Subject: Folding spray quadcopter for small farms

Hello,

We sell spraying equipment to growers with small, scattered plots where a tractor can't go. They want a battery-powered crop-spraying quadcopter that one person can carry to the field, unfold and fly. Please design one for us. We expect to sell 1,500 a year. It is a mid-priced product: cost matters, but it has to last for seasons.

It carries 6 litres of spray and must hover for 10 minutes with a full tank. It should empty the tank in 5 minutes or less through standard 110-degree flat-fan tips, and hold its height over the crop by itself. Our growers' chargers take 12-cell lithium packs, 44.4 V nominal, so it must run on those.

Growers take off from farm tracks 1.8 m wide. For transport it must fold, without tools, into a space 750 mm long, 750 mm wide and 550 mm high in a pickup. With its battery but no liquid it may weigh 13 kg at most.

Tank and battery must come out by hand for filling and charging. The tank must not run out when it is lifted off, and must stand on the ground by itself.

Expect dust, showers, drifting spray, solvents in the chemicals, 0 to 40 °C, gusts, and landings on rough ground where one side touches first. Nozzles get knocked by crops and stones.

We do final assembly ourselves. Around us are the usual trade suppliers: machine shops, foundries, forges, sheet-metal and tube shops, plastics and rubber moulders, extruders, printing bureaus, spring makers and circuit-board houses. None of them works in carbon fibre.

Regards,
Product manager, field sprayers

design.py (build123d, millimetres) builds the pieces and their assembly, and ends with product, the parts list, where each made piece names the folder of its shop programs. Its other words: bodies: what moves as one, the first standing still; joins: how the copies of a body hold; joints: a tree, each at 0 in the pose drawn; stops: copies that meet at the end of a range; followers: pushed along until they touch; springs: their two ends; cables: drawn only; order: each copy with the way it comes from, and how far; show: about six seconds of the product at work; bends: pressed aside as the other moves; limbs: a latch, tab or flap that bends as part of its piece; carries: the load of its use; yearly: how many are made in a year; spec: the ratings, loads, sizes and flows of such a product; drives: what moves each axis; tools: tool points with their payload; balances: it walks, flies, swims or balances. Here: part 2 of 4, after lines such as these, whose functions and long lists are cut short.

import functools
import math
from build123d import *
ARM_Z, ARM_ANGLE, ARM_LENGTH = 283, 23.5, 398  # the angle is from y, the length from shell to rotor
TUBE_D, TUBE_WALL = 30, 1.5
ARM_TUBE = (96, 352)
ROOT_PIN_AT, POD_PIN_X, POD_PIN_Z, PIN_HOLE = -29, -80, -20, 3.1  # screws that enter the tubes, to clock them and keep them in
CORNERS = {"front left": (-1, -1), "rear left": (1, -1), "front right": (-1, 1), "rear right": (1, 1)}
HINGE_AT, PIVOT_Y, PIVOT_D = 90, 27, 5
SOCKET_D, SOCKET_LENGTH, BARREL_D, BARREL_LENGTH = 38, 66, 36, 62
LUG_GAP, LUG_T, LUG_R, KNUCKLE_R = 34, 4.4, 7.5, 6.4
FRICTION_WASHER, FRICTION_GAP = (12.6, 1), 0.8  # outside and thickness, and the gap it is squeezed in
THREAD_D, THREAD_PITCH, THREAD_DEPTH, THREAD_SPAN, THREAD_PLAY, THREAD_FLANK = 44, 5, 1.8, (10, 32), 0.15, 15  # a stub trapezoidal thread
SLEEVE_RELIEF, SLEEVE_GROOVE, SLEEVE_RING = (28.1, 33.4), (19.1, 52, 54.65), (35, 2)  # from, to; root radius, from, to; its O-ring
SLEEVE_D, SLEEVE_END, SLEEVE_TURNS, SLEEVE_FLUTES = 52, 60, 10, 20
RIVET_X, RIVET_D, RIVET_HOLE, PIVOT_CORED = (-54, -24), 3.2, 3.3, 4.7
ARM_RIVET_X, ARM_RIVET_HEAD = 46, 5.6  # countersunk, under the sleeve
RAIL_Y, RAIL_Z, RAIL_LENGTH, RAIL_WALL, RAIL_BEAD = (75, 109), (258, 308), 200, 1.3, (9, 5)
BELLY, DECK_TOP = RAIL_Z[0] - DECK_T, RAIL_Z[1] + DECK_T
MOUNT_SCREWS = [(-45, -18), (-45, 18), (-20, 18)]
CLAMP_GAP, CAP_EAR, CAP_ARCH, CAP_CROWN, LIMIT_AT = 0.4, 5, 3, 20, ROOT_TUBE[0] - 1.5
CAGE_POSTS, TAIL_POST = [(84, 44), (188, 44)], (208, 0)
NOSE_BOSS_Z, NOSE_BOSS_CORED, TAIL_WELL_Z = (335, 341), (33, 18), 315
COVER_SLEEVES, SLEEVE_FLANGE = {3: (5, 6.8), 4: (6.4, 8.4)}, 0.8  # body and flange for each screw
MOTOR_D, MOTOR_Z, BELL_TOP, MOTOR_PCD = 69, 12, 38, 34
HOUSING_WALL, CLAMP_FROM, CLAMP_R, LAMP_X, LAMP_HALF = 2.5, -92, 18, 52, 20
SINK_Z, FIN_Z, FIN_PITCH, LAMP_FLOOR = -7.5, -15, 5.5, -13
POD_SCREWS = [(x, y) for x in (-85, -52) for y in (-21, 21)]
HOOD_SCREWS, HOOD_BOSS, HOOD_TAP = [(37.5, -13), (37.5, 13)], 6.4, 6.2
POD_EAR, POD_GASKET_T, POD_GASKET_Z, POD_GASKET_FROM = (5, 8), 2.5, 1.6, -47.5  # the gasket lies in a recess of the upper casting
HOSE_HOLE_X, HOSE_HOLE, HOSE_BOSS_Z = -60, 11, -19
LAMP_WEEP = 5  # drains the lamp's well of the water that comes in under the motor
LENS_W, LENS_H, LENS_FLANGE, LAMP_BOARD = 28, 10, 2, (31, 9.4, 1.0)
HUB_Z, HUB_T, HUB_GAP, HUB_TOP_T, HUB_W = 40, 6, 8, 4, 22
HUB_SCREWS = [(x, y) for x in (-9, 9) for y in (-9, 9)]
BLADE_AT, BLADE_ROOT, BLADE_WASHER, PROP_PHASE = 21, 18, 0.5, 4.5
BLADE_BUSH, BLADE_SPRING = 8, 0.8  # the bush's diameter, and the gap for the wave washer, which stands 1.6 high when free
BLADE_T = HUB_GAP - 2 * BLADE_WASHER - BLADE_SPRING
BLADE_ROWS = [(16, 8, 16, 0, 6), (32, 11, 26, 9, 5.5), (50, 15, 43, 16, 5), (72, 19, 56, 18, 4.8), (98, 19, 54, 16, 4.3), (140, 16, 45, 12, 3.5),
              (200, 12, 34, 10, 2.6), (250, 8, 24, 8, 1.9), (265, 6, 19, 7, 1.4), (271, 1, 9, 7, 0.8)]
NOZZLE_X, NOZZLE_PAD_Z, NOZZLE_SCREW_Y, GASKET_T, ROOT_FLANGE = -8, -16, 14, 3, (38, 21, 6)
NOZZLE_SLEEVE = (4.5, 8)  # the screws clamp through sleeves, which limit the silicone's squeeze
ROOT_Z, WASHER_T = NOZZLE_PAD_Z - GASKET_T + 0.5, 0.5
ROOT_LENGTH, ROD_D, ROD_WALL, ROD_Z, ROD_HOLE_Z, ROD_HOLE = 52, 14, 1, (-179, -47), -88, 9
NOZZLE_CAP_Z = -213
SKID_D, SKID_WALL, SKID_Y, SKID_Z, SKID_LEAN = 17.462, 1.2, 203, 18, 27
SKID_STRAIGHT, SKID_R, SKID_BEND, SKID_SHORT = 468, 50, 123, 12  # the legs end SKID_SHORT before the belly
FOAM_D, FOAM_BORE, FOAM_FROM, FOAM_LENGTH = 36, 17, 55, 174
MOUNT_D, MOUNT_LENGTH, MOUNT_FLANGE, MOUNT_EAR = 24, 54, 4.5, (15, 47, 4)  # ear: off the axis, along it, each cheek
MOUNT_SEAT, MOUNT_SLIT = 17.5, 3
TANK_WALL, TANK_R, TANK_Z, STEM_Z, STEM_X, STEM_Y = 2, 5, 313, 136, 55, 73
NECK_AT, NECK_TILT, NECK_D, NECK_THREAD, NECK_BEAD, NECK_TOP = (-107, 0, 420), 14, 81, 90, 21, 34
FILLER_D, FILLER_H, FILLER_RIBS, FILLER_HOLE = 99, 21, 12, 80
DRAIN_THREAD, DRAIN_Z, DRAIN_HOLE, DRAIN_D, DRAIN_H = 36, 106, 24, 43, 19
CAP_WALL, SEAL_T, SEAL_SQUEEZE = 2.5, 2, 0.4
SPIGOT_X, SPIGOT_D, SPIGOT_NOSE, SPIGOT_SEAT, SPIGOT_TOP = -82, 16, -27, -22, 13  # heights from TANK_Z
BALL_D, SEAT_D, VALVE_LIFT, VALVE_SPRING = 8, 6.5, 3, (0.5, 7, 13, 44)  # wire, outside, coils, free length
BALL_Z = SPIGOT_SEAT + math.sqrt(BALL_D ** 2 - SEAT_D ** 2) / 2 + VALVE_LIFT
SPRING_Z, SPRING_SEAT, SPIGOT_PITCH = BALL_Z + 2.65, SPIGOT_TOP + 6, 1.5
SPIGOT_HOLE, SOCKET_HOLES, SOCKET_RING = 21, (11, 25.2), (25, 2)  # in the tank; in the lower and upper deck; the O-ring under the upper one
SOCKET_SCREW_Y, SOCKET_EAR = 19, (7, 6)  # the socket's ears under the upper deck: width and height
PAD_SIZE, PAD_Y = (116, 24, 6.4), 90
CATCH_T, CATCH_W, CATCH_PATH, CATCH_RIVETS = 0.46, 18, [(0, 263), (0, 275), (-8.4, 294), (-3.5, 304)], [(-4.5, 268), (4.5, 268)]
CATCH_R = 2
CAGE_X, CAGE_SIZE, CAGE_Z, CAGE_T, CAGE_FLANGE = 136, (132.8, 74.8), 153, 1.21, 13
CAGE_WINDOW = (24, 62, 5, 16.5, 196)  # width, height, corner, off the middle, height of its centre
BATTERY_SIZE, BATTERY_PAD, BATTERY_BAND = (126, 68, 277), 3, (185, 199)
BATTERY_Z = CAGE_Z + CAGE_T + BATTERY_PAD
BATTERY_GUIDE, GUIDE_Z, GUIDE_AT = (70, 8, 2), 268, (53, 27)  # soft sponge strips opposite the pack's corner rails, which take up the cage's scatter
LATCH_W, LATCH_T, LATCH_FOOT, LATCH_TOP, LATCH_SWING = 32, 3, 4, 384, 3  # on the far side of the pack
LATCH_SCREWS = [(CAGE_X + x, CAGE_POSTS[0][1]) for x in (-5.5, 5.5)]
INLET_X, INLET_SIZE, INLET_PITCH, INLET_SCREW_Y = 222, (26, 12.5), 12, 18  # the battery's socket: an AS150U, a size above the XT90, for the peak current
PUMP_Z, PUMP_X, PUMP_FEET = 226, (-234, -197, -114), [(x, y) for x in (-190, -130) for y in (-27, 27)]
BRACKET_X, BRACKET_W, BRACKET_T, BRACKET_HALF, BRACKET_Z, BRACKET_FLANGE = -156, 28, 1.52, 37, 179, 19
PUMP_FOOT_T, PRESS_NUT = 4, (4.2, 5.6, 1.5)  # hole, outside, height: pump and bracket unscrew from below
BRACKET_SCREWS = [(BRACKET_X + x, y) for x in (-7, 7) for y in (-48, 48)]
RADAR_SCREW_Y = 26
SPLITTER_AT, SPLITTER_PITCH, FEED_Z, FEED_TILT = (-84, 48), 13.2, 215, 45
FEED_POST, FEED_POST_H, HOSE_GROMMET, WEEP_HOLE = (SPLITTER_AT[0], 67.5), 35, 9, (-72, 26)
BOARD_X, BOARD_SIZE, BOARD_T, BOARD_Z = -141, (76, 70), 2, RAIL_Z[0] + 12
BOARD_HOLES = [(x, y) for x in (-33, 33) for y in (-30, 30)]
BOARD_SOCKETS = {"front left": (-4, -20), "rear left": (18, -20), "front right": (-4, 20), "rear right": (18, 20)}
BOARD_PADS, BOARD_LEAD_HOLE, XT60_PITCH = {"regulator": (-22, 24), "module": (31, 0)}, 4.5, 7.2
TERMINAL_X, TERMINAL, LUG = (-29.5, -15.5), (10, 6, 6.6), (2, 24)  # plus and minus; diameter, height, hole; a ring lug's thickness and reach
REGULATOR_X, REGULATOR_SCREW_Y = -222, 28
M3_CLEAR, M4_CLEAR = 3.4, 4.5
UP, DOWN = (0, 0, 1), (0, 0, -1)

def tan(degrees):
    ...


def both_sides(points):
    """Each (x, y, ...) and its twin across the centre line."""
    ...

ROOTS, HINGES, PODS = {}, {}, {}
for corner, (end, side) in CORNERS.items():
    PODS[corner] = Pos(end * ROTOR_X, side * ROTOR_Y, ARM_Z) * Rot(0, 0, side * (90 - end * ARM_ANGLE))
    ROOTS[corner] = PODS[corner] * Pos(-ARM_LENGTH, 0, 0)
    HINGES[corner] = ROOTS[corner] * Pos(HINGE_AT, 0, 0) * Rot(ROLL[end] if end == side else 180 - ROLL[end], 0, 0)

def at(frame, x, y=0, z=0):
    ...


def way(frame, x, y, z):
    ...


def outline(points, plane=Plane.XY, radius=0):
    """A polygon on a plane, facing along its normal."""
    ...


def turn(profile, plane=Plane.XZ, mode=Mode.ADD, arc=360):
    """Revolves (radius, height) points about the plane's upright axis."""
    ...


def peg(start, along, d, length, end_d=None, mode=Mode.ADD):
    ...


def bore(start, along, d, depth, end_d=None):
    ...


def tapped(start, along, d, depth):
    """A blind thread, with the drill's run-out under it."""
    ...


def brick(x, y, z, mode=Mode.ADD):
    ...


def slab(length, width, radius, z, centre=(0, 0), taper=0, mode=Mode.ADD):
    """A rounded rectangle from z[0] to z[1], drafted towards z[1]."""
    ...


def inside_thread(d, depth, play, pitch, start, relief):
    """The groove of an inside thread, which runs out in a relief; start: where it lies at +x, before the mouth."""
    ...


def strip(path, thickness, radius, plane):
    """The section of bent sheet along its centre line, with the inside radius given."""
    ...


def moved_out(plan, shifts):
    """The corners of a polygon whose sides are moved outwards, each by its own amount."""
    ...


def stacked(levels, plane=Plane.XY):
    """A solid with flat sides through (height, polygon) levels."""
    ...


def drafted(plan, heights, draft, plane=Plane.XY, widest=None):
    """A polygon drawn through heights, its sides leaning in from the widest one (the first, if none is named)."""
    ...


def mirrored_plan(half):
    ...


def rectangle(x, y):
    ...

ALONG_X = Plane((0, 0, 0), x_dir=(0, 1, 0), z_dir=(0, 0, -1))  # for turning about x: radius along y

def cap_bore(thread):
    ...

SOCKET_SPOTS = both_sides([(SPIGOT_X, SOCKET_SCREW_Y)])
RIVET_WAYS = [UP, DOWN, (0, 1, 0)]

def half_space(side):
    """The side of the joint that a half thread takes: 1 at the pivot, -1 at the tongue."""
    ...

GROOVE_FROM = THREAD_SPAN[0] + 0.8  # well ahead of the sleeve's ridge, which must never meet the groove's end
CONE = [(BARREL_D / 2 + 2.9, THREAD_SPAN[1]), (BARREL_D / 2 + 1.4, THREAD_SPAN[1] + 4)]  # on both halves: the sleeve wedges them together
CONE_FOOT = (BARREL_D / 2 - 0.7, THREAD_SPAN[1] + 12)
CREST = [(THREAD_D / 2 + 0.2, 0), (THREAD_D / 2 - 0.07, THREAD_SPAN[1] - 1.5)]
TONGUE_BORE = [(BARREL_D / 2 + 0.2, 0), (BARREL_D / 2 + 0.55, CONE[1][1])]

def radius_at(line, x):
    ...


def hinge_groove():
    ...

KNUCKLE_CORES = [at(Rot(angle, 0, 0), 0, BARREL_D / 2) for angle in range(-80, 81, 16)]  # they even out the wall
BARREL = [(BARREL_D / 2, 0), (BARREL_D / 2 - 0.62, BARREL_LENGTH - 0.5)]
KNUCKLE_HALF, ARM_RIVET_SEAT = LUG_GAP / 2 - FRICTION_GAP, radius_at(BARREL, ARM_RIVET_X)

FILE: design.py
def make_outer_hinge(drilled=True):
    """A barrel for the arm tube, with the knuckle, the other half of the thread, and a land that the tongue bears on."""
    seat, barrel, stop = TUBE_D / 2 + 0.03, BARREL_D / 2, ARM_TUBE[0] - HINGE_AT
    with BuildPart() as hinge:
        with BuildSketch() as knuckle:
            with Locations((0, PIVOT_Y)):
                Circle(KNUCKLE_R)
            add(outline([(0.2, 8), (9, 8), (8.6, PIVOT_Y + LUG_R - 0.5), (4, PIVOT_Y + LUG_R - 0.5), (0.2, PIVOT_Y + KNUCKLE_R)]))
        extrude(knuckle.sketch, LUG_GAP / 2, both=True)
        add(drafted(rectangle((0, 50), (-KNUCKLE_HALF, KNUCKLE_HALF)), (-8, 0, 10), 0.6, Plane.YZ, widest=0), mode=Mode.INTERSECT)
        for z in ((-13.5, -6), (-3.5, 3.5), (6, 13.5)):
            add(drafted(rectangle((17.5, PIVOT_Y + 4), z), (10, 5.2), 2, Plane.YZ), mode=Mode.SUBTRACT)
        for z in ((-18, -10.5), (10.5, 18)):
            add(drafted(rectangle((6, 19.5), z), (10, 3.2), 2, Plane.YZ), mode=Mode.SUBTRACT)
        turn([(0, 0), *BARREL, (barrel - 1, BARREL_LENGTH), (0, BARREL_LENGTH)], ALONG_X)
        with BuildPart(mode=Mode.PRIVATE) as half_thread:
            turn([(seat, 0.2), (CREST[0][0], 0.2), CREST[1], CONE[0], CONE[1], CONE_FOOT, (seat, CONE_FOOT[1])], ALONG_X)
            hinge_groove()
            add(half_space(1), mode=Mode.INTERSECT)
        add(half_thread.part)
        with BuildPart(mode=Mode.PRIVATE) as land:
            first, last = THREAD_SPAN[0] + 1, CONE[1][1] - 0.2
            turn([(barrel - 1, first - 1.5), *((radius_at(TONGUE_BORE, x) - 0.02, x) for x in (first, last)), (barrel - 1, last + 1.5)], ALONG_X)
            add(half_space(-1), mode=Mode.INTERSECT)
        add(land.part)
        turn([(0, 0), (seat - 0.6, 0), (seat - 1.2, stop), (seat, stop), (seat + 0.49, BARREL_LENGTH - 0.5), (seat + 0.9, BARREL_LENGTH), (0, BARREL_LENGTH)], ALONG_X, Mode.SUBTRACT)
        for spot in KNUCKLE_CORES:
            bore(spot, (1, 0, 0), 3.2, 7, 2.8)
        bore((0, PIVOT_Y, -30), UP, PIVOT_D + 0.1 if drilled else PIVOT_CORED, 60)
        for along in map(Vector, RIVET_WAYS if drilled else []):
            bore((ARM_RIVET_X, 0, 0), along, RIVET_HOLE, barrel)
            bore(Vector(ARM_RIVET_X, 0, 0) + along * (ARM_RIVET_SEAT + 0.5), -along, ARM_RIVET_HEAD + 1, (ARM_RIVET_HEAD + 1 - RIVET_HOLE) / 2, RIVET_HOLE)
    return hinge.part


def make_friction_washer():
    """Squeezed between knuckle and lug, so that a folded arm stays where it is put"""
    return flat_ring(FRICTION_WASHER[0], PIVOT_D + 0.2, FRICTION_WASHER[1])


SLEEVE_NOSE, SLEEVE_SEAT = BARREL_D / 2 + 0.2, CONE_FOOT[1] - 2  # radius and place where its bore is narrowest


def sleeve_thread():
    """Its groove lies so that the outer flank of the sleeve's ridge bears when the cone is seated."""
    return THREAD_D, THREAD_DEPTH, THREAD_PLAY, THREAD_PITCH, GROOVE_FROM - THREAD_PITCH / 2 + THREAD_PLAY - 0.03, SLEEVE_RELIEF


def make_lock_sleeve(threaded=True):
    """Screws over both half threads until its cone seats on both, which draws the joint shut. An O-ring in its nose grips the barrel, so that it can't shake loose."""
    rim, thread, (mouth, end) = SLEEVE_D / 2, THREAD_D / 2, THREAD_SPAN
    crest, (groove, *groove_span) = radius_at(CONE, SLEEVE_RELIEF[1]), SLEEVE_GROOVE
    with BuildPart() as sleeve:
        turn([(thread + 0.8, mouth), (rim - 1.2, mouth), (rim - 1.5, end + 4), (SLEEVE_NOSE + 3.4, SLEEVE_END - 9), (SLEEVE_NOSE + 2.5, SLEEVE_END - 1), (SLEEVE_NOSE + 1.5, SLEEVE_END),
              (SLEEVE_NOSE + 0.2, SLEEVE_END), (SLEEVE_NOSE, SLEEVE_SEAT), CONE[1], (crest, SLEEVE_RELIEF[1]), (crest + 0.17, mouth + 4.2), (thread + 0.4, mouth + 3)])
        with PolarLocations(0, SLEEVE_FLUTES):
            add(drafted(rectangle((rim - 2.5, rim), (-2.4, 2.4)), (mouth, end + 5), 1))
        if threaded:
            inside_thread(*sleeve_thread())
            turn(rectangle((SLEEVE_NOSE - 1, groove), groove_span), mode=Mode.SUBTRACT)
    return sleeve.part


# Power unit: two die castings that meet at the arm's axis and clamp the tube
HOOD_PLAN = mirrored_plan([(20, LAMP_HALF), (LAMP_X - 2, LAMP_HALF), (LAMP_X, LAMP_HALF - 2)])


def pod_body(side, inset=0.0):
    """The upper (side 1) or lower (-1) casting as one solid, or with inset its room."""
    drum, lamp = (MOTOR_Z, MOTOR_Z) if side > 0 else (-SINK_Z, -LAMP_FLOOR)
    start = -1 if inset else 0
    with BuildPart() as body:
        add(drafted(moved_out(HOOD_PLAN, [-inset] * 6), (start, lamp - inset), 1))
        if side > 0:
            split(bisect_by=Plane((LAMP_X - inset * 0.6, 0, 5.5 - inset * 0.8), z_dir=(0.6, 0, 0.8)), keep=Keep.BOTTOM)
        peg((0, 0, start), UP, MOTOR_D - 2 * inset, drum - inset - start, MOTOR_D - 2 * inset - 2 * drum * tan(3))
        end = ARM_TUBE[1] - ARM_LENGTH
        if inset:
            turn([(0, CLAMP_FROM - 1), (TUBE_D / 2, CLAMP_FROM - 1), (TUBE_D / 2, end), (TUBE_D / 2 - 1.3, end + 0.2), (9, -38), (8.5 if side > 0 else 4, -28), (0, -27)], ALONG_X)
        else:
            turn([(0, CLAMP_FROM + 0.4), (CLAMP_R - 0.6, CLAMP_FROM + 0.4), (CLAMP_R, CLAMP_FROM + 1.4), (CLAMP_R, end + 1), (11.6, -37), (11.4 if side > 0 else 7, -27), (0, -26)], ALONG_X)
        split(bisect_by=Plane.XY.offset(start), keep=Keep.TOP)
    return body.part if side > 0 else body.part.mirror(Plane.XY)


def gasket_recess():
    return drafted(rectangle((POD_GASKET_FROM, 200), (-90, 90)), (0, POD_GASKET_Z), 3)


def pod_features(side):
    """What both castings share: the clamp's flanges and ears, and the gap that lets it squeeze."""
    deep = (MOTOR_Z if side > 0 else -LAMP_FLOOR) - 2
    add(pod_body(side))
    add(drafted(rectangle((POD_SCREWS[0][0], -28), (-CLAMP_R - 4, CLAMP_R + 4)), (0, side * (3.6 if side > 0 else 3)), 2))
    for x, y in POD_SCREWS:
        ear = POD_EAR[side < 0]
        peg((x, y, 0), (0, 0, side), 8.4, ear, 8.4 - 2 * ear * tan(2))
    add(pod_body(side, HOUSING_WALL), mode=Mode.SUBTRACT)
    for x, y in HOOD_SCREWS:
        peg((x, y, 0), (0, 0, side), HOOD_BOSS, deep, HOOD_BOSS + 1)
        add(drafted(rectangle((x - 2.2, x + 2.2), sorted((y, math.copysign(LAMP_HALF - 1.5, y)))), (side * deep, 0), 2))
    split(bisect_by=Plane((0, 0, side * CLAMP_GAP), z_dir=(0, 0, side)), keep=Keep.TOP)
    if side > 0:
        add(gasket_recess(), mode=Mode.SUBTRACT)


MOTOR_SCREWS = [(MOTOR_PCD / 2 * math.cos(math.radians(a)), MOTOR_PCD / 2 * math.sin(math.radians(a))) for a in range(45, 360, 90)]
PHASE_HOLE = (-25, 0, 10)


def make_motor_housing(drilled=True):
    with BuildPart() as housing:
        pod_features(1)
        for x in range(-78, -57, 5):
            turn([(CLAMP_R - 1, x - 1.4), (CLAMP_R + 0.8, x - 1), (CLAMP_R + 0.8, x + 1), (CLAMP_R - 1, x + 1.4)], ALONG_X.rotated((4, 0, 0)), arc=172)
        bore((0, 0, MOTOR_Z), DOWN, 17, HOUSING_WALL, 16.6)  # clears the shaft's retainer
        bore((*PHASE_HOLE[:2], MOTOR_Z), DOWN, PHASE_HOLE[2], 4, PHASE_HOLE[2] - 0.4)
        if drilled:
            for x, y in MOTOR_SCREWS:
                bore((x, y, MOTOR_Z), DOWN, M4_CLEAR, HOUSING_WALL)
            for x, y in POD_SCREWS:
                bore((x, y, 0), UP, M3_CLEAR, POD_EAR[0])
            for x, y in HOOD_SCREWS:
                tapped((x, y, POD_GASKET_Z), UP, 3, HOOD_TAP)
    return housing.part


def lamp_window():
    return drafted(rectangle((LAMP_X - 4, LAMP_X + 4), (-LENS_W / 2 - 0.1, LENS_W / 2 + 0.1)), (-LENS_H - CLAMP_GAP, 1), -2)


def make_heat_sink(drilled=True):
    with BuildPart() as sink:
        pod_features(-1)
        with BuildPart(mode=Mode.PRIVATE) as fins:
            for k in range(-5, 6):
                add(drafted(rectangle((-40, 28), (k * FIN_PITCH - 1.4, k * FIN_PITCH + 1.4)), (SINK_Z + 0.5, FIN_Z), 3))
            peg((0, 0, SINK_Z + 0.5), DOWN, MOTOR_D - 1.2, SINK_Z + 0.5 - FIN_Z, MOTOR_D - 5, Mode.INTERSECT)
        add(fins.part - pod_body(-1, HOUSING_WALL))
        for y in (-NOZZLE_SCREW_Y, NOZZLE_SCREW_Y):
            peg((NOZZLE_X, y, SINK_Z + 0.5), DOWN, 8.6, SINK_Z + 0.5 - NOZZLE_PAD_Z, 7.6)
        add(drafted(rectangle((NOZZLE_X - 1.5, NOZZLE_X + 1.5), (-NOZZLE_SCREW_Y, NOZZLE_SCREW_Y)), (SINK_Z + 0.5, NOZZLE_PAD_Z), 3))
        add(lamp_window(), mode=Mode.SUBTRACT)
        bore((HOOD_SCREWS[0][0], 0, LAMP_FLOOR), UP, LAMP_WEEP + 0.4, HOUSING_WALL, LAMP_WEEP)
        add(Solid.make_cone(7.2, 7.6, 7, Plane((HOSE_HOLE_X, 0, HOSE_BOSS_Z))) - pod_body(-1, HOUSING_WALL))
        bore((HOSE_HOLE_X, 0, HOSE_BOSS_Z), UP, 10.2, 7, 9.7)  # for the hose's grommet
        peg((POD_PIN_X, 0, POD_PIN_Z), UP, 7, 3.5, 7.4)
        if drilled:
            bore((POD_PIN_X, 0, POD_PIN_Z), UP, 3, 6)
            for x, y in POD_SCREWS:
                bore((x, y, 0), DOWN, 3, POD_EAR[1])
            for x, y in HOOD_SCREWS:
                bore((x, y, 0), DOWN, M3_CLEAR, -LAMP_FLOOR)
            for y in (-NOZZLE_SCREW_Y, NOZZLE_SCREW_Y):
                bore((NOZZLE_X, y, NOZZLE_PAD_Z), UP, 3, SINK_Z + HOUSING_WALL - NOZZLE_PAD_Z)
    return sink.part


def make_pod_gasket():
    """Seals the gap between the castings, round the speed controller"""
    tube_end = ARM_TUBE[1] - ARM_LENGTH
    with BuildPart() as gasket:
        with BuildSketch():
            add(outline(rectangle((POD_GASKET_FROM + 0.1, -28), (-CLAMP_R - 1, CLAMP_R + 1))))
            for inset, mode in ((0.2, Mode.ADD), (HOUSING_WALL + 0.7, Mode.SUBTRACT)):
                Circle(MOTOR_D / 2 - inset, mode=mode)
                add(outline(moved_out(HOOD_PLAN, [-inset] * 6)), mode=mode)
            add(outline(mirrored_plan([(tube_end - 4, TUBE_D / 2), (tube_end, TUBE_D / 2), (-38, 9.3), (-20, 9.3)])), mode=Mode.SUBTRACT)
            with Locations(*HOOD_SCREWS):
                Circle(6)
                Circle(3, mode=Mode.SUBTRACT)  # for the spacer that limits its squeeze
        extrude(amount=POD_GASKET_T)
    return gasket.part


def make_lamp_lens():
    """Its flange lies behind the wall, at z = 0, and the face stands out through it."""
    with BuildPart() as lens:
        add(drafted(rectangle((-LENS_W / 2 - 2.2, LENS_W / 2 + 2.2), (-LENS_H / 2, LENS_H / 2)), (-LENS_FLANGE, 0), 0))
        add(drafted(rectangle((-LENS_W / 2, LENS_W / 2), (-LENS_H / 2, LENS_H / 2)), (0, 3.4), 2))
        add(drafted(rectangle((1.4 - LENS_W / 2, LENS_W / 2 - 1.4), (1.3 - LENS_H / 2, LENS_H / 2 - 1.3)), (-LENS_FLANGE, 1.8), 2), mode=Mode.SUBTRACT)
    return lens.part


def make_lamp_board():
    with BuildPart() as board:
        Box(*LAMP_BOARD, align=(Align.CENTER, Align.CENTER, Align.MIN))
    return board.part


def hub_section(lower):
    with BuildSketch() as plate:
        SlotCenterToCenter(2 * BLADE_AT, HUB_W, rotation=90)
        Circle(21 if lower else 17)
        fillet([v for v in plate.vertices() if abs(abs(v.X) - HUB_W / 2) < 0.01 and abs(v.Y) < BLADE_AT - 1], 5.5)
    return plate.sketch


def hub_holes(lower):
    """(x, y, diameter); the lower plate is tapped for the blade bolts."""
    return [(0, 0, 10 if lower else 8), *((x, y, M3_CLEAR) for x, y in HUB_SCREWS), *both_sides([(0, BLADE_AT, 5 if lower else 5.1)])]


def hub_plate(lower):
    with BuildPart() as plate:
        extrude(hub_section(lower), HUB_T if lower else HUB_TOP_T)
        for x, y, d in hub_holes(lower):
            bore((x, y, 0), UP, d, HUB_T)
    return plate.part


def make_lower_hub_plate():
    return hub_plate(True)


def make_upper_hub_plate():
    return hub_plate(False)


# Nozzle
def nozzle_flange():
    with BuildSketch() as flange:
        SlotOverall(*ROOT_FLANGE[:2], rotation=90)
        with Locations(*both_sides([(0, NOZZLE_SCREW_Y)])):
            Circle(NOZZLE_SLEEVE[0] / 2, mode=Mode.SUBTRACT)
    return flange.sketch


def make_nozzle_gasket():
    with BuildPart() as gasket:
        extrude(nozzle_flange(), GASKET_T)
    return gasket.part


def make_nozzle_root():
    """Silicone, so that the rod gives way when it is struck."""
    seat = ROD_Z[1] - ROOT_Z
    with BuildPart() as root:
        extrude(nozzle_flange(), -ROOT_FLANGE[2])
        peg((0, 0, 0), DOWN, 20.6, ROOT_LENGTH, 19)
        bore((0, 0, 0), DOWN, 10, -seat - 3, 9.4)
        bore((0, 0, seat), DOWN, ROD_D - 0.4, ROOT_LENGTH + seat)
    return root.part


def make_drop_rod():
    with BuildPart() as rod:
        peg((0, 0, ROD_Z[0]), UP, ROD_D, ROD_Z[1] - ROD_Z[0])
        bore((0, 0, ROD_Z[0]), UP, ROD_D - 2 * ROD_WALL, ROD_Z[1] - ROD_Z[0])
        bore((0, 0, ROD_HOLE_Z), (-1, 0, 0), ROD_HOLE, ROD_D)  # the hose enters here
    return rod.part


# Skids; a skid lies in its own x-y plane, with its straight on the x axis
SKIDS = {side: Pos(0, side * SKID_Y, SKID_Z) * Rot(0, 0, 90 + side * 90) * Rot(90 - SKID_LEAN, 0, 0) for side in (-1, 1)}
LEG_WAY = Vector(math.cos(math.radians(SKID_BEND)), math.sin(math.radians(SKID_BEND)))
LEG_FROM = Vector(SKID_STRAIGHT / 2 + SKID_R * LEG_WAY.Y, SKID_R * (1 - LEG_WAY.X))
LEG_REACH = ((BELLY - SKID_Z) / math.cos(math.radians(SKID_LEAN)) - LEG_FROM.Y) / LEG_WAY.Y  # from the bend to the belly
LEG_LENGTH = LEG_REACH - SKID_SHORT


def make_skid():
    top = LEG_FROM + LEG_WAY * LEG_LENGTH
    with BuildPart() as skid:
        with BuildLine() as path:
            straight = Line((-SKID_STRAIGHT / 2, 0), (SKID_STRAIGHT / 2, 0))
            mirror([JernArc(straight @ 1, (1, 0), SKID_R, SKID_BEND), Line(LEG_FROM, top)], Plane.YZ)
        with BuildSketch(Plane(top, z_dir=LEG_WAY)):
            Circle(SKID_D / 2)
            Circle(SKID_D / 2 - SKID_WALL, mode=Mode.SUBTRACT)
        sweep(path=path.wire())
    return skid.part


def make_foam_sleeve():
    with BuildPart() as sleeve:
        peg((0, 0, 0), (1, 0, 0), FOAM_D, FOAM_LENGTH)
        bore((0, 0, 0), (1, 0, 0), FOAM_BORE, FOAM_LENGTH)
    return sleeve.part


def mount_frame(corner):
    """z runs down the leg from the belly, and x towards the slit, on the leg's upper side."""
    end, side = CORNERS[corner]
    hand = -end * side
    top, leg = LEG_FROM + LEG_WAY * LEG_REACH, way(SKIDS[side], -hand * LEG_WAY.X, -LEG_WAY.Y, 0)
    return Plane(at(SKIDS[side], hand * top.X, top.Y), x_dir=Vector(UP) - leg * leg.Z, z_dir=leg).location


MOUNTS = {corner: mount_frame(corner) for corner in CORNERS}


def mount_belly(corner):
    """The belly under the arm's root, as the skid mount sees it."""
    return Plane(MOUNTS[corner].inverse() * ROOTS[corner] * Pos(0, 0, BELLY - ARM_Z))


def mount_screws(corner):
    return [mount_belly(corner).from_local_coords((s, t * math.prod(CORNERS[corner]), -MOUNT_FLANGE)) for s, t in MOUNT_SCREWS]


def skid_mount(corner, drilled):
    """A slit socket on a slanting flange; its seat is moulded small and drilled."""
    belly, (ear_x, ear_z, cheek) = mount_belly(corner), MOUNT_EAR
    drawn = Vector(0, 0, MOUNT_FLANGE / -belly.z_dir.Z)
    with BuildPart() as mount:
        extrude(outline([(-10, -12), (-24, -26), (-11, 30)], Plane.XZ), 2, both=True)  # gusset
        add(drafted(rectangle((-30, 0), (-1.7, 1.7)), (-30, 31), 0.6), mode=Mode.INTERSECT)
        add(drafted(rectangle((5, ear_x + 4.5), (-cheek - 0.8, cheek + 0.8)), (0, MOUNT_LENGTH - 2), 0.6))  # ears
        add(drafted(rectangle((4, 25), (-MOUNT_SLIT / 2, MOUNT_SLIT / 2)), (MOUNT_LENGTH, -1), 0.6), mode=Mode.SUBTRACT)
        turn([(0, -20), (MOUNT_D / 2 + 0.9, -20), (MOUNT_D / 2, MOUNT_LENGTH - 0.6), (MOUNT_D / 2 - 0.6, MOUNT_LENGTH), (0, MOUNT_LENGTH)])
        split(bisect_by=belly, keep=Keep.BOTTOM)
        with BuildSketch(belly) as flange:
            centre = belly.to_local_coords(Vector())
            with Locations((centre.X, centre.Y)):
                Circle(16.8)
            for spot in (belly.to_local_coords(spot - drawn * k) for spot in mount_screws(corner) for k in (0, 1)):  # each ear is long enough to surround its hole on both faces
                across = Vector(spot.Y - centre.Y, centre.X - spot.X).normalized()
                add(outline([(p.X, p.Y) for p in (spot + across * 3.9, centre + across * 12, centre - across * 12, spot - across * 3.9)]))
                with Locations((spot.X, spot.Y)):
                    Circle(4)
        extrude(flange.sketch, drawn.Z, dir=UP)
        seat = MOUNT_SEAT / 2
        turn([(0, -24), (seat + 0.1, -24), (seat - 0.3, SKID_SHORT - 5), (seat - 1.5, SKID_SHORT - 4), (seat - 1.5, SKID_SHORT - 1), (seat - 0.6, SKID_SHORT),
              (seat - 0.15, MOUNT_LENGTH - 0.8), (seat + 0.6, MOUNT_LENGTH), (0, MOUNT_LENGTH)], mode=Mode.SUBTRACT)
        add(drafted(rectangle((5, 25), (-MOUNT_SLIT / 2, MOUNT_SLIT / 2)), (MOUNT_LENGTH, MOUNT_LENGTH - 18), 0.6), mode=Mode.SUBTRACT)
        if drilled:
            turn([(0, SKID_SHORT - seat * tan(31)), (seat, SKID_SHORT), (seat, MOUNT_LENGTH), (0, MOUNT_LENGTH)], mode=Mode.SUBTRACT)
            bore((ear_x, -10, ear_z), (0, 1, 0), M3_CLEAR, 20)
            for spot in mount_screws(corner):
                bore(spot - belly.z_dir, belly.z_dir, M3_CLEAR, MOUNT_FLANGE + 2)
    return mount.part


def make_skid_mount_a(drilled=True):
    return skid_mount("rear right", drilled)


def make_skid_mount_b(drilled=True):
    return skid_mount("rear left", drilled)


# The tank's valve and seat; heights are from the tank's underside
SEAL_GROOVE = (13, -17.65, -15)  # root diameter, from, to: for an O-ring 13 x 2
NUT_FLANGE, SPIGOT_SEAL_T, SPIGOT_BORE = (26, -1.5), 1.6, 10
SPIGOT_FLANGE, SPIGOT_FLATS = (22, -7, NUT_FLANGE[1] - SPIGOT_SEAL_T), (19, -4.4)  # diameter, from, to; across the flats, and their top


def make_valve_spigot():
    """It unscrews from outside with a 19 mm spanner, and brings ball and spring with it."""
    r, (groove, low, high), (flange, under, over), (flats, top) = SPIGOT_D / 2, SEAL_GROOVE, SPIGOT_FLANGE, SPIGOT_FLATS
    with BuildPart() as spigot:
        turn([(SEAT_D / 2, SPIGOT_NOSE), (r - 1, SPIGOT_NOSE), (r, SPIGOT_NOSE + 2), (r, low), (groove / 2, low), (groove / 2, high), (r, high), (r, under), (flange / 2, under),
              (flange / 2, over), (r, over), (r, SPIGOT_TOP - 1), (r - 1, SPIGOT_TOP), (SPIGOT_BORE / 2, SPIGOT_TOP), (SPIGOT_BORE / 2, SPIGOT_SEAT), (SEAT_D / 2, SPIGOT_SEAT)])
        for y in ((-flange, -flats / 2), (flats / 2, flange)):
            brick((-flange, flange), y, (under, top), Mode.SUBTRACT)
    return spigot.part


NUT_Z = (2, SPRING_SEAT + 2.5, SPRING_SEAT + 18)  # where its thread begins, crown, tip
NUT_TAP, NUT_DRILL = SPIGOT_TOP + 2.5 - NUT_Z[0], SPIGOT_D - SPIGOT_PITCH


def make_valve_nut(tapped=True):
    """Goes into the tank from outside, and is spin-welded by its flange; the dip hose is then pushed on its tail through the filler. It takes the spigot and seats the spring."""
    (low, crown, tip), (flange, under), body = NUT_Z, NUT_FLANGE, SPIGOT_HOLE / 2 - 0.05
    with BuildPart() as nut:
        turn([(SPIGOT_D / 2 + 0.3, under), (flange / 2, under), (flange / 2 - 0.05, 0), (body, 0), (body - 0.25, crown - 1), (body - 1.25, crown), (4.3, crown), (4, tip), (2.6, tip),
              (2.75, SPRING_SEAT), (NUT_DRILL / 2 - 0.07, SPRING_SEAT), (NUT_DRILL / 2 + 0.1, low), (SPIGOT_D / 2 + 0.25, low)])
        if tapped:
            bore((0, 0, low), UP, SPIGOT_D, NUT_TAP)
    return nut.part


SOCKET_STEM = (10, 20.5, 0.6)  # diameter, length and lead-in, for a 10 mm push-in fitting, which takes 20
SOCKET_Z = (BELLY - SOCKET_STEM[1] - 0.5, RAIL_Z[0], TANK_Z + SPIGOT_NOSE - 6, RAIL_Z[1] - 0.75 * SOCKET_RING[1])  # stem's end, shoulder, floor, flange
SOCKET_FLANGE = 29.6


def make_tank_socket(turned=True):
    """It stands between the decks, piloted in both, and is screwed to the upper one by two ears, whose pads set the O-ring's squeeze.
    Its funnel finds the spigot and catches the drips; its pin lifts the ball. The stem is moulded large and turned true, and the ears are tapped."""
    (stem, base, floor, flange), (wide, high) = SOCKET_Z, SOCKET_EAR
    r, pilot, neck, mouth = SPIGOT_D / 2 + 0.1, SOCKET_RING[0] / 2, SOCKET_HOLES[0] / 2 - 0.1, DECK_TOP - 0.4
    with BuildPart() as socket:
        slab(wide, 2 * SOCKET_SCREW_Y + wide, 3, (flange, RAIL_Z[1] - high), taper=1)
        bore((0, 0, flange), DOWN, SOCKET_RING[0] - 1, high)
        for _, y in SOCKET_SPOTS:
            peg((0, y, flange), UP, wide - 0.4, RAIL_Z[1] - flange, wide - 0.5)
            bore((0, y, RAIL_Z[1]), DOWN, 3 if turned else 2.2, high)
        turn([(3.4, stem), (neck - 0.22, stem), (neck, base), (r + 2.2, base), (r + 2.7, flange - 7), (SOCKET_FLANGE / 2 - 0.1, flange - 2), (SOCKET_FLANGE / 2, flange), (pilot, flange),
              (pilot - 0.05, mouth), (pilot - 0.9, mouth), (pilot - 1.05, flange - 1.6), (r + 0.14, flange - 5), (r - 0.05, floor), (r - 0.25, base + 3), (3.2, base + 3), (3.17, base)])
        add(drafted(rectangle((-1.2, 1.2), (-r - 1, r + 1)), (base + 1, floor), 0.6))  # bridge for the pin
        peg((0, 0, base + 1), UP, 3.4, TANK_Z + BALL_Z - BALL_D / 2 - base - 1, 2.6)
        if turned:
            d, length, lead = SOCKET_STEM
            turn([(d / 2 - lead, stem), (d, stem), (d, stem + length), (d / 2, stem + length), (d / 2, stem + lead)], mode=Mode.SUBTRACT)
    return socket.part


def flat_ring(outside, inside, thickness):
    with BuildPart() as ring:
        peg((0, 0, 0), UP, outside, thickness)
        bore((0, 0, 0), UP, inside, thickness)
    return ring.part


def make_filler_seal():
    return flat_ring(cap_bore(NECK_THREAD) + 0.3, FILLER_HOLE - 2, SEAL_T)


def make_drain_seal():
    return flat_ring(cap_bore(DRAIN_THREAD) + 0.3, DRAIN_HOLE + 3, SEAL_T)


def make_spigot_seal():
    return flat_ring(SPIGOT_FLANGE[0], SPIGOT_D, SEAL_T)


def pad(length, width, thickness):
    with BuildPart() as sheet:
        slab(length, width, 3, (0, thickness))
    return sheet.part


def make_tank_pad():
    return pad(*PAD_SIZE)


def make_battery_pad():
    return pad(BATTERY_SIZE[0] - 6, BATTERY_SIZE[1] - 6, BATTERY_PAD)


def make_battery_guide():
    return pad(*BATTERY_GUIDE)


LATCH_Y, LATCH_Z = BATTERY_SIZE[1] / 2 + 0.2, (DECK_TOP + CAGE_T, BATTERY_Z + BATTERY_BAND[1] + 0.3)  # the blade's inner face; its foot and its hook


def make_battery_latch(drilled=True):
    """Its hook snaps over the band round the pack; a thumb on the tab frees it"""
    y, (foot, hook), heel = LATCH_Y, LATCH_Z, LATCH_SCREWS[0][1] + 5.5
    profile = [(y, foot), (heel, foot), (heel, foot + LATCH_FOOT), (y + LATCH_T + 1.5, foot + LATCH_FOOT), (y + LATCH_T, foot + LATCH_FOOT + 1.5), (y + 2.4, hook), (y + 2.4, LATCH_TOP - 12),
               (y + 5.3, LATCH_TOP), (y + 3.1, LATCH_TOP), (y + 0.2, LATCH_TOP - 12), (y + 0.2, hook + 8), (y - 2.1, hook + 1.2), (y - 2.1, hook), (y, hook)]
    with BuildPart() as latch:
        add(drafted(profile, [CAGE_X + k * LATCH_W / 2 for k in (-1, 0, 1)], 0.6, Plane.YZ, widest=CAGE_X))
        for spot in LATCH_SCREWS if drilled else []:
            bore((*spot, foot), UP, M3_CLEAR, LATCH_FOOT)
    return latch.part


def make_damping_pad():
    return pad(46, 66, 4)


def make_tank_catch():
    """A leaf on the rail's inner face, whose nose drops in over the wedge in the tank's groove"""
    with BuildPart() as catch:
        extrude(strip([(RAIL_Y[0] - CATCH_T / 2 + y, z) for y, z in CATCH_PATH], CATCH_T, CATCH_R, Plane.YZ), CATCH_W / 2, both=True)
        for x, z in CATCH_RIVETS:
            bore((x, RAIL_Y[0], z), (0, -1, 0), RIVET_HOLE, 1)
    return catch.part


# Bent sheet
CAGE_R = 1.5
CAGE_SIDE, CAGE_END = (CAGE_SIZE[1] - CAGE_T) / 2, (CAGE_SIZE[0] - CAGE_T) / 2
CAGE_PATH = [(0, CAGE_Z + CAGE_T / 2), (CAGE_SIDE, CAGE_Z + CAGE_T / 2), (CAGE_SIDE, DECK_TOP + CAGE_T / 2), (CAGE_SIDE + CAGE_FLANGE, DECK_TOP + CAGE_T / 2)]
CAGE_SPAN = (CAGE_T / 2 - CAGE_END, CAGE_END - CAGE_T / 2 - CAGE_R - 0.5)  # of the side wall, along x
CAGE_END_Z = (CAGE_Z + 4, DECK_TOP - 3)
CAGE_END_PATH = [(CAGE_SPAN[1], CAGE_SIDE), (CAGE_END, CAGE_SIDE), (CAGE_END, -CAGE_SIZE[1] / 2)]


def make_cage_half():
    """A side wall with its flange, half of the floor, and one windowed end wall; two are welded together."""
    width, height, radius, off, centre = CAGE_WINDOW
    with BuildPart() as half:
        extrude(strip(CAGE_PATH, CAGE_T, CAGE_R, Plane.YZ.offset(CAGE_SPAN[0])), CAGE_SPAN[1] - CAGE_SPAN[0], dir=(1, 0, 0))
        extrude(strip(CAGE_END_PATH, CAGE_T, CAGE_R, Plane.XY.offset(CAGE_END_Z[0])), CAGE_END_Z[1] - CAGE_END_Z[0], dir=UP)
        with BuildSketch(Plane.YZ.offset(CAGE_END)):
            with Locations((-off, centre), (off, centre)):
                RectangleRounded(width, height, radius)
        extrude(amount=CAGE_T, both=True, mode=Mode.SUBTRACT)
        for x, y in CAGE_POSTS + LATCH_SCREWS:
            bore((x - CAGE_X, y, DECK_TOP), UP, M3_CLEAR, CAGE_T)
    return half.part


BRACKET_R = 2
BRACKET_PATH = [(side * y, z) for side in (-1, 1) for y, z in
                [(BRACKET_HALF + BRACKET_FLANGE, BELLY - BRACKET_T / 2), (BRACKET_HALF, BELLY - BRACKET_T / 2), (BRACKET_HALF, BRACKET_Z + BRACKET_T / 2)][::-side]]

def make_radar_bracket():
    with BuildPart() as bracket:
        extrude(strip(BRACKET_PATH, BRACKET_T, BRACKET_R, Plane.YZ.offset(BRACKET_X)), BRACKET_W / 2, both=True)
        for x, y in BRACKET_SCREWS:
            bore((x, y, BELLY), DOWN, M3_CLEAR, BRACKET_T)
        for x, y in both_sides([(BRACKET_X, RADAR_SCREW_Y)]):
            bore((x, y, BRACKET_Z), UP, M3_CLEAR, BRACKET_T)
    return bracket.part


def make_distribution_board():
    with BuildPart() as board:
        Box(*BOARD_SIZE, BOARD_T, align=(Align.CENTER, Align.CENTER, Align.MIN))
        with Locations(*BOARD_HOLES):
            Hole(1.6)
        with Locations(*((x, y + side * XT60_PITCH / 2) for x, y in BOARD_SOCKETS.values() for side in (-1, 1))):
            Hole(BOARD_LEAD_HOLE / 2)
        with Locations(*((x, 0) for x in TERMINAL_X)):
            Hole(TERMINAL[2] / 2)
    return board.part


# Bought parts
def screw(d, length, head="cap"):
    """ISO 4762 cap or ISO 7380 button."""
    wide, high = {"cap": (1.5 * d + 1, d), "button": (1.9 * d, 0.55 * d)}[head]
    crown = [(wide / 2, 0.9 * high), (0.45 * wide, high)] if head == "cap" else [(wide / 2, 0.2 * high), (0.38 * wide, 0.7 * high), (0.22 * wide + 0.2, high)]
    with BuildPart() as part:
        turn([(0, -length), (0.38 * d, -length), (d / 2, 0.12 * d - length), (d / 2, 0), (wide / 2, 0), *crown, (0, high)])
        with BuildSketch(Plane.XY.offset(high)):
            RegularPolygon((0.8 if head == "cap" else 0.62) * d / 2, 6, major_radius=False)
        extrude(amount=-0.55 * high, mode=Mode.SUBTRACT)
    return part.part


def lock_nut(d):
    """ISO 10511"""
    flats, high, overall = {3: (5.5, 2.4, 4), 5: (8, 4.7, 6.2)}[d]
    with BuildPart() as nut:
        with BuildSketch():
            RegularPolygon(flats / 2, 6, major_radius=False)
        extrude(amount=high)
        peg((0, 0, high), UP, 0.94 * flats, overall - high, 0.8 * flats)
        bore((0, 0, 0), UP, d, overall)
    return nut.part


RIVET_SEAT = [SOCKET_D / 2 - 0.5 * (-12 - x) / (SOCKET_LENGTH - 12.5) for x in RIVET_X]  # the socket's radius at each rivet


def blind_rivet(grip):
    with BuildPart() as rivet:
        turn([(1, 1.3), (2.2, 1.05), (3.35, 0.45), (3.35, 0), (RIVET_D / 2, 0), (RIVET_D / 2, -grip), (2.3, -grip - 1.3), (1.7, -grip - 3.2), (0, -grip - 3.2), (0, 0.4), (1, 0.4)])
    return rivet.part


def make_arm_rivet():
    """Countersunk, so that the sleeve passes over it."""
    grip, head = ARM_RIVET_SEAT - TUBE_D / 2 + TUBE_WALL, ARM_RIVET_HEAD / 2
    with BuildPart() as rivet:
        turn([(1, -0.1), (head - 0.1, -0.1), (RIVET_D / 2, RIVET_D / 2 - head), (RIVET_D / 2, -grip), (2.3, -grip - 1.3), (1.7, -grip - 3.2), (0, -grip - 3.2), (0, -0.8), (1, -0.8)])
    return rivet.part


def standoff(length):
    with BuildPart() as post:
        with BuildSketch():
            RegularPolygon(5.5 / 2, 6, major_radius=False)
        extrude(amount=length)
        bore((0, 0, 0), UP, 3, length)
    return post.part


def cover_sleeve(d):
    """A compression limiter: the screw clamps the deck through it, and its flange only keeps the cover down."""
    (body, flange), hole, height = COVER_SLEEVES[d], d / 2 + 0.1, TAIL_WELL_Z - DECK_TOP
    with BuildPart() as sleeve:
        turn([(hole, 0), (body / 2, 0), (body / 2, height - SLEEVE_FLANGE), (flange / 2, height - SLEEVE_FLANGE), (flange / 2, height), (hole, height)])
    return sleeve.part


def make_insert():
    with BuildPart() as insert:
        peg((0, 0, 0), DOWN, 4, 6)
        bore((0, 0, 0), DOWN, 3, 6)
    return insert.part


def make_press_nut():
    """Its knurled shank broaches its own seat in the laminate."""
    hole, outside, height = PRESS_NUT
    with BuildPart() as nut:
        turn([(1.5, -1.5), (hole / 2, -1.5), (hole / 2, 0), (outside / 2, 0), (outside / 2, height), (1.5, height)])
    return nut.part


def o_ring(inside, cord):
    with BuildPart() as ring:
        Torus((inside + cord) / 2, cord / 2)
    return ring.part


def make_valve_ball():
    with BuildPart() as ball:
        Sphere(BALL_D / 2)
    return ball.part


def make_valve_spring():
    wire, outside = VALVE_SPRING[:2]
    return flat_ring(outside, outside - 2 * wire, SPRING_SEAT - SPRING_Z)


# The outrunner, 24 slots and 28 magnets
STATOR_Z, BEARING_Z, SLOTS, POLES = (17, 32), (13.5, 25), 24, 28
YOKE_R, YOKE_TOP, BEARING_SHOULDER = 32.7, 34.4, 20  # the steel ring's inside and top; the bore between the bearings


def make_motor_stator():
    """The shoulder between the bearings takes the thrust."""
    with BuildPart() as stator:
        turn([(11, MOTOR_Z), (21, MOTOR_Z), (21, STATOR_Z[0]), (20.5, STATOR_Z[0]), (20.5, STATOR_Z[1]), (18, STATOR_Z[1]), (18, 21), (13, 21), (13, 31), (11, 31)])
        turn(rectangle((BEARING_SHOULDER / 2, 11), (BEARING_Z[0] + 6, BEARING_Z[1])))
        with BuildSketch(Plane.XY.offset(STATOR_Z[0])):
            with PolarLocations(0, SLOTS):
                Polygon((20, -1.2), (29.6, -1.2), (29.6, -3.2), (30.8, -3.2), (31, 0), (30.8, 3.2), (29.6, 3.2), (29.6, 1.2), (20, 1.2), align=None)
        extrude(amount=STATOR_Z[1] - STATOR_Z[0])
        for x, y in MOTOR_SCREWS:
            bore((x, y, MOTOR_Z), UP, 4, 7)
    return stator.part


def make_motor_winding():
    with BuildPart() as winding:
        turn([(21.6, STATOR_Z[0] - 3), (29, STATOR_Z[0] - 3), (29, STATOR_Z[0] - 1), (21.6, STATOR_Z[0] - 1)])
        with BuildPart(mode=Mode.PRIVATE) as coil:
            add(stacked([(x, rectangle((-half, half), (STATOR_Z[0] - 2, STATOR_Z[1] + 2))) for x, half in ((22, 2.6), (28.8, 3.4))], Plane.YZ))
            brick((21, 30), (-1.2, 1.2), STATOR_Z, Mode.SUBTRACT)
        with PolarLocations(0, SLOTS):
            add(coil.part)
    return winding.part


def make_motor_bearing():
    """6900, sealed: 10 x 22 x 6"""
    with BuildPart() as bearing:
        turn([(5.02, 0), (6.9, 0), (6.9, 0.4), (9.2, 0.4), (9.2, 0), (11, 0), (11, 6), (9.2, 6), (9.2, 5.6), (6.9, 5.6), (6.9, 6), (5.02, 6)])
    return bearing.part


def make_motor_bell():
    """With its shaft and retainer, and a spigot for the yoke."""
    r, top = MOTOR_D / 2, BEARING_Z[1] + 6
    with BuildPart() as bell:
        turn([(0, 11.5), (6.8, 11.5), (6.8, BEARING_Z[0] - 0.05), (5, BEARING_Z[0] - 0.05), (5, top + 0.05), (6.8, top + 0.05), (6.8, top + 1), (16, top + 1), (17, 35.5), (YOKE_R - 1.2, 35.5),
              (YOKE_R - 1.2, STATOR_Z[1]), (YOKE_R, STATOR_Z[1]), (YOKE_R, YOKE_TOP), (r - 0.8, YOKE_TOP), (r - 0.8, 36), (r + 0.3, 36.4), (r, BELL_TOP - 0.6), (18, BELL_TOP + 0.4),
              (17, HUB_Z), (4.98, HUB_Z), (4.98, HUB_Z + 3), (0, HUB_Z + 3)])
        for x, y in HUB_SCREWS:
            bore((x, y, HUB_Z), DOWN, 3, 8)
    return bell.part


def make_motor_yoke():
    """The bell's steel wall, which carries the flux from magnet to magnet."""
    r, low = MOTOR_D / 2, MOTOR_Z + 1
    with BuildPart() as yoke:
        turn([(YOKE_R, low), (r - 0.2, low), (r - 0.2, 32.5), (r + 0.3, 32.5), (r + 0.3, 34), (r - 0.8, YOKE_TOP), (YOKE_R, YOKE_TOP)])
    return yoke.part


def make_motor_magnets():
    """With the ring that spaces them."""
    with BuildPart() as magnets:
        turn(rectangle((YOKE_R - 1, YOKE_R + 1), (STATOR_Z[0] - 1, STATOR_Z[0])))
        with PolarLocations(32.1, POLES):
            add(Solid.make_box(1.4, 5.6, STATOR_Z[1] - STATOR_Z[0], Plane((-0.7, -2.8, STATOR_Z[0]))))
        peg((0, 0, MOTOR_Z), UP, 2 * YOKE_R, BELL_TOP - MOTOR_Z, mode=Mode.INTERSECT)
    return magnets.part


def make_speed_controller():
    """Potted, with its transistors down on the heat sink."""
    with BuildPart() as esc:
        slab(40, 42, 4, (0, 5))
        for y in (-15, 15):
            peg((-8, y, 7), (1, 0, 0), 8, 16)
        brick((-4, 10), (-6, 6), (5, 6.5))
    return esc.part


def blade(hand):
    """Its pivot is the z axis; hand 1 turns anticlockwise."""
    thick = BLADE_T
    sections = []
    for x, lead, chord, pitch, deep in BLADE_ROWS:
        foil = [(0, 0.1), (0.25, 1.15), (1, 0.05)], [(1, -0.05), (0.25, -0.55), (0, -0.1)]
        frame = Pos(x, hand * lead, lead * tan(pitch) * 0.8) * Rot(hand * pitch, 0, 0)
        upper, lower = ([at(frame, 0, -hand * u * chord, v * deep * 0.8) for u, v in face] for face in foil)
        sections.append(Wire([Edge.make_bezier(*upper), Edge.make_line(upper[-1], lower[0]), Edge.make_bezier(*lower), Edge.make_line(lower[-1], upper[0])]))
    with BuildPart() as part:
        add(Solid.make_loft(sections))
        with BuildSketch(Plane.XZ):
            Polygon((-BLADE_ROOT, -thick / 2), (21, -thick / 2), (27, -1), (27, 1), (21, thick / 2), (-BLADE_ROOT, thick / 2), align=None)
        shank = extrude(amount=BLADE_ROOT, both=True, mode=Mode.PRIVATE)
        with BuildSketch(Plane.XY.offset(-thick)):
            with Locations((15, 0)):
                SlotCenterToCenter(30, BLADE_ROOT)
        add(shank & extrude(amount=2 * thick, mode=Mode.PRIVATE))
        bore((0, 0, -thick), UP, BLADE_BUSH + 0.1, 2 * thick)
    return part.part


def make_blade_ccw():
    return blade(1)


def make_blade_cw():
    return blade(-1)


def make_nozzle_body():
    """With its anti-drip diaphragm under the ribbed nut, and a barb inside the rod."""
    top, valve = ROD_Z[0] + 15, ROD_Z[0] - 14
    with BuildPart() as body:
        turn([(0, NOZZLE_CAP_Z - 8), (9, NOZZLE_CAP_Z - 8), (9, NOZZLE_CAP_Z), (10.5, NOZZLE_CAP_Z), (10.5, NOZZLE_CAP_Z + 2), (8.5, NOZZLE_CAP_Z + 3), (8.5, ROD_Z[0] - 3), (12, ROD_Z[0] - 3),
              (12, ROD_Z[0]), (8.6, ROD_Z[0]), (8.6, top), (ROD_D / 2 + 0.05, top), (ROD_D / 2 + 0.05, ROD_Z[0]), (2.6, ROD_Z[0]), (2.2, ROD_Z[0] + 10), (0, ROD_Z[0] + 10)])
        axis = Plane((0, 0, valve), x_dir=(0, 1, 0), z_dir=UP)
        turn([(0, -12), (6, -12), (9.5, -8), (9.5, 13), (13, 15), (15.5, 17), (15.5, 26), (10, 31), (10, 35), (0, 35)], axis)
        for angle in range(0, 360, 60):
            peg(at(Pos(-18, 0, valve) * Rot(angle, 0, 0), 0, 14.5), (-1, 0, 0), 5, 8)
        peg((-8, 0, top - 2), (-1, 0, 0.5), 5, 6)
        bore((0, 0, NOZZLE_CAP_Z - 8), UP, 3, top - NOZZLE_CAP_Z + 8)
    return body.part


def make_nozzle_cap():
    """Bayonet cap with its flat-fan tip."""
    with BuildPart() as cap:
        turn([(9, 0), (13.5, 0), (14, -2), (13, -17), (7, -19), (6, -25), (3, -28), (0.5, -28), (0.5, -22), (1.5, -20), (1.5, -8), (9, -8)])
        for side in (-1, 1):
            extrude(outline([(side * y, z) for y, z in [(11, -5), (16, -7), (18.5, -21), (13, -23), (6, -20)]], Plane.YZ), 2.2, both=True)
        brick((-0.5, 0.5), (-4, 4), (-28, -26), Mode.SUBTRACT)
    return cap.part


def push_in(start, along, length, hose):
    """A push-in fitting's leg, without its passage."""
    peg(start, along, hose + 4, length)
    peg(Vector(start) + Vector(along) * (length - 9), along, hose + 5.5, 9)


def collar(hose):
    with BuildPart() as ring:
        peg((0, 0, 0), UP, hose + 2.5, 1.4)
        peg((0, 0, 1.4), UP, hose + 6.5, 1.6)
        bore((0, 0, 0), UP, hose, 3)
    return ring.part


UNION_HALF, SPLITTER_LEG, TEE_LEG, ELBOW_LEG = 13, 20, 20, 20
PUSH_IN_DEPTH = 15  # an 8 mm tube goes in so far behind the collar


def make_hose_union():
    with BuildPart() as union:
        for along in (UP, DOWN):
            push_in((0, 0, 0), along, UNION_HALF, 6)
        bore((0, 0, -UNION_HALF), UP, 6, 2 * UNION_HALF)
    return union.part


SPLITTER_PORTS = [(0, k * SPLITTER_PITCH / 2, 0) for k in (-1, 1)]
SPLITTER_LUG = (FEED_POST[1] - SPLITTER_AT[1], BELLY - FEED_POST_H - FEED_Z, 3)  # its hole's place, its top, its thickness


def make_splitter():
    """Its stem goes into the tee as far as the tube stop, its two ports point up, and its lug is screwed to a post."""
    reach, (lug, top, thick) = SPLITTER_AT[1] - 4.6, SPLITTER_LUG
    with BuildPart() as splitter:
        slab(12, 26, 3, (-6, 6))
        peg((0, 0, 0), (0, -1, 0), 11, SPLITTER_AT[1] - TEE_LEG - 5)
        peg((0, 0, 0), (0, -1, 0), 8, reach)
        slab(9, 16, 4, (top - thick, top), (0, lug - 3.5))
        for port in SPLITTER_PORTS:
            push_in(port, UP, SPLITTER_LEG, 6)
        for port in SPLITTER_PORTS:
            bore(port, UP, 6, SPLITTER_LEG)
        bore((0, 9, 0), (0, -1, 0), 5.6, reach + 9)
        bore((0, lug, top), DOWN, M3_CLEAR, thick)
    return splitter.part


TEE_WAYS = [(-1, 0, 0), (0, -1, 0), (0, 1, 0)]


def make_feed_tee():
    with BuildPart() as tee:
        peg((0, -7, 0), (0, 1, 0), 13, 14)
        for along in map(Vector, TEE_WAYS):
            push_in(along * 4, along, TEE_LEG - 4, 8)
        for along in map(Vector, TEE_WAYS):
            bore(along * TEE_LEG, -along, 8, TEE_LEG - 4.5)
            bore(along * 5, -along, 5.6 + along.X / 2, 5)
    return tee.part


ELBOW_RISE, ELBOW_DEPTH = 21, 17  # from the face under the 10 mm collar to its leg's axis, and to its tube stop


def make_suction_elbow():
    with BuildPart() as elbow:
        turn([(0, -7.5), (6, -7.5), (7.5, -6), (7.5, ELBOW_RISE), (0, ELBOW_RISE)])
        push_in((0, 0, 0), (1, 0, 0), ELBOW_LEG, 8)
        bore((0, 0, ELBOW_RISE), DOWN, SOCKET_STEM[0], ELBOW_DEPTH)
        bore((0, 0, ELBOW_RISE), DOWN, 7, ELBOW_RISE + 3)
        bore((0, 0, 0), (1, 0, 0), 5.5, ELBOW_LEG)
        bore((ELBOW_LEG, 0, 0), (-1, 0, 0), 8, PUSH_IN_DEPTH)
    return elbow.part


PUMP_PORT = (PUMP_X[0] + 14, 44, -10)  # x, reach of the outlet, height from the axis
PUMP_INLET = (PUMP_PORT[0] + 15, -34, PUMP_PORT[2])


def make_pump():
    front, joint, back = PUMP_X
    with BuildPart() as pump:
        with BuildSketch(Plane.YZ.offset(front)):
            RectangleRounded(52, 46, 11)
        extrude(amount=joint - front)
        turn([(0, joint), (22, joint), (22, back - 5), (19, back - 2), (8, back - 2), (8, back), (0, back)], ALONG_X)
        for x in {x for x, _ in PUMP_FEET}:
            brick((x - 5, x + 5), (-32, 32), (BELLY - PUMP_Z - PUMP_FOOT_T, BELLY - PUMP_Z))
            brick((x - 4, x + 4), (-12, 12), (15, BELLY - PUMP_Z - PUMP_FOOT_T))
        for y, z in [(0, 18), (-20, 6), (20, 6), (-19, -16), (19, -16)]:
            peg((front, y, z), (-1, 0, 0), 6, 2, 4.5)  # cover screws
        for y in (-8, 8):
            peg((front, y, 0), (-1, 0, 0), 13, 3, 12)  # check valves
        x, reach, z = PUMP_PORT
        push_in((x, 0, z), (0, 1, 0), reach, 8)
        bore((x, reach, z), (0, -1, 0), 8, PUSH_IN_DEPTH)
        brick((x - 7, x + 7), (PUMP_INLET[1] - 7, -20), (z - 7, z + 7))
        push_in((x, PUMP_INLET[1], z), (1, 0, 0), PUMP_INLET[0] - x, 8)
        bore((x, PUMP_INLET[1], z), (0, 1, 0), 5.5, 2 * reach)
        bore(PUMP_INLET, (-1, 0, 0), 8, PUMP_INLET[0] - x + 3)
        turn([(0, joint - 16), (9, joint - 16), (9, joint - 3), (2.52, joint - 3), (2.52, joint + 4), (14.5, joint + 4), (14.5, back - 12), (2.52, back - 12), (2.52, back), (0, back)], ALONG_X, Mode.SUBTRACT)
        for x, y in PUMP_FEET:
            bore((x, y, BELLY - PUMP_Z), DOWN, M3_CLEAR, PUMP_FOOT_T)
    return pump.part


def make_pump_rotor():
    """Armature, shaft and the eccentric that works the diaphragm"""
    _, joint, back = PUMP_X
    with BuildPart() as rotor:
        turn([(0, joint - 14), (2.5, joint - 14), (2.5, joint + 4.1), (7, joint + 4.1), (7, joint + 12), (14, joint + 12), (14, back - 28), (6, back - 26), (6, back - 12.1), (2.5, back - 12.1), (2.5, back - 0.5), (0, back - 0.5)], ALONG_X)
        peg((joint - 13, 1.5, 0), (1, 0, 0), 13, 7)
    return rotor.part


METER_REACH, METER_AXIS = 34, 11


def make_flowmeter():
    with BuildPart() as meter:
        slab(12, 2 * RADAR_SCREW_Y + 9, 4, (0, 3))
        peg((0, 0, 0), UP, 36, 20)
        for side in (-1, 1):
            push_in((0, 0, METER_AXIS), (side, 0, 0), METER_REACH, 8)
            bore((side * METER_REACH, 0, METER_AXIS), (-side, 0, 0), 8, PUSH_IN_DEPTH)
        bore((-METER_REACH, 0, METER_AXIS), (1, 0, 0), 5.5, 2 * METER_REACH)
        for x, y in both_sides([(0, RADAR_SCREW_Y)]):
            bore((x, y, 0), UP, M3_CLEAR, 3)
    return meter.part


def make_radar():
    with BuildPart() as radar:
        slab(70, 70, 7, (0, -11))
        slab(67, 67, 6, (-11, -30), taper=3)
        fillet(radar.edges().group_by(Axis.Z)[0], 2.5)
        slab(54, 54, 4, (-30, -29.5), mode=Mode.SUBTRACT)  # radome
        slab(12, 16, 2, (-16, -2), (37, -20))  # cover of its data port
        peg((-32, -22, -14), (-1, 0, 0), 7, 6, 6)  # breather
        for x, y in both_sides([(0, RADAR_SCREW_Y)]):
            bore((x, y, 0), DOWN, 3, 7)
    return radar.part


def make_regulator():
    with BuildPart() as regulator:
        slab(34, 47, 2, (0, 24))
        extrude(outline(mirrored_plan([(-10, 20), (-6, 34), (6, 34), (10, 20)])), 2.5)
        with BuildSketch():
            with Locations(*both_sides([(0, REGULATOR_SCREW_Y + 4)])):
                SlotCenterToCenter(9, 3.4, rotation=90)
        extrude(amount=2.5, mode=Mode.SUBTRACT)
    return regulator.part


def module(length, width, height, sockets):
    """A cased module with a row of keyed sockets in its rear face."""
    with BuildPart() as case:
        slab(length, width, 4, (0, height))
        chamfer(case.edges().group_by(Axis.Z)[-1], 1.5)
        for k in range(sockets):
            y = (k - (sockets - 1) / 2) * 6
            brick((length / 2 - 5, length / 2), (y - 2.2, y + 2.2), (4, 11), Mode.SUBTRACT)
    return case.part


def make_compass():
    with BuildPart() as puck:
        turn([(0, 0), (14, 0), (14, 2), (5, 4), (5, 14), (22, 16), (25, 19), (25, 25), (20, 29), (0, 30)])
    return puck.part


def connector(length, width, z, mode=Mode.ADD):
    """An XT housing: two bevelled corners key it."""
    a, b, key = width / 2, length / 2, width / 4
    extrude(outline([(-a, -b), (a, -b), (a, b - key), (a - key, b), (key - a, b), (-a, b - key)], Plane.XY.offset(z[0])), z[1] - z[0], mode=mode)


def make_battery_socket():
    length, width = INLET_SIZE
    with BuildPart() as socket:
        connector(length, width, (-12, 14))
        slab(width + 3, 2 * INLET_SCREW_Y + 8, 4, (0, 2.5))
        connector(length - 2.4, width - 2.3, (2.5, 14), Mode.SUBTRACT)
        for x, y in both_sides([(0, INLET_SCREW_Y)]):
            bore((x, y, 0), UP, M3_CLEAR, 2.5)
    return socket.part
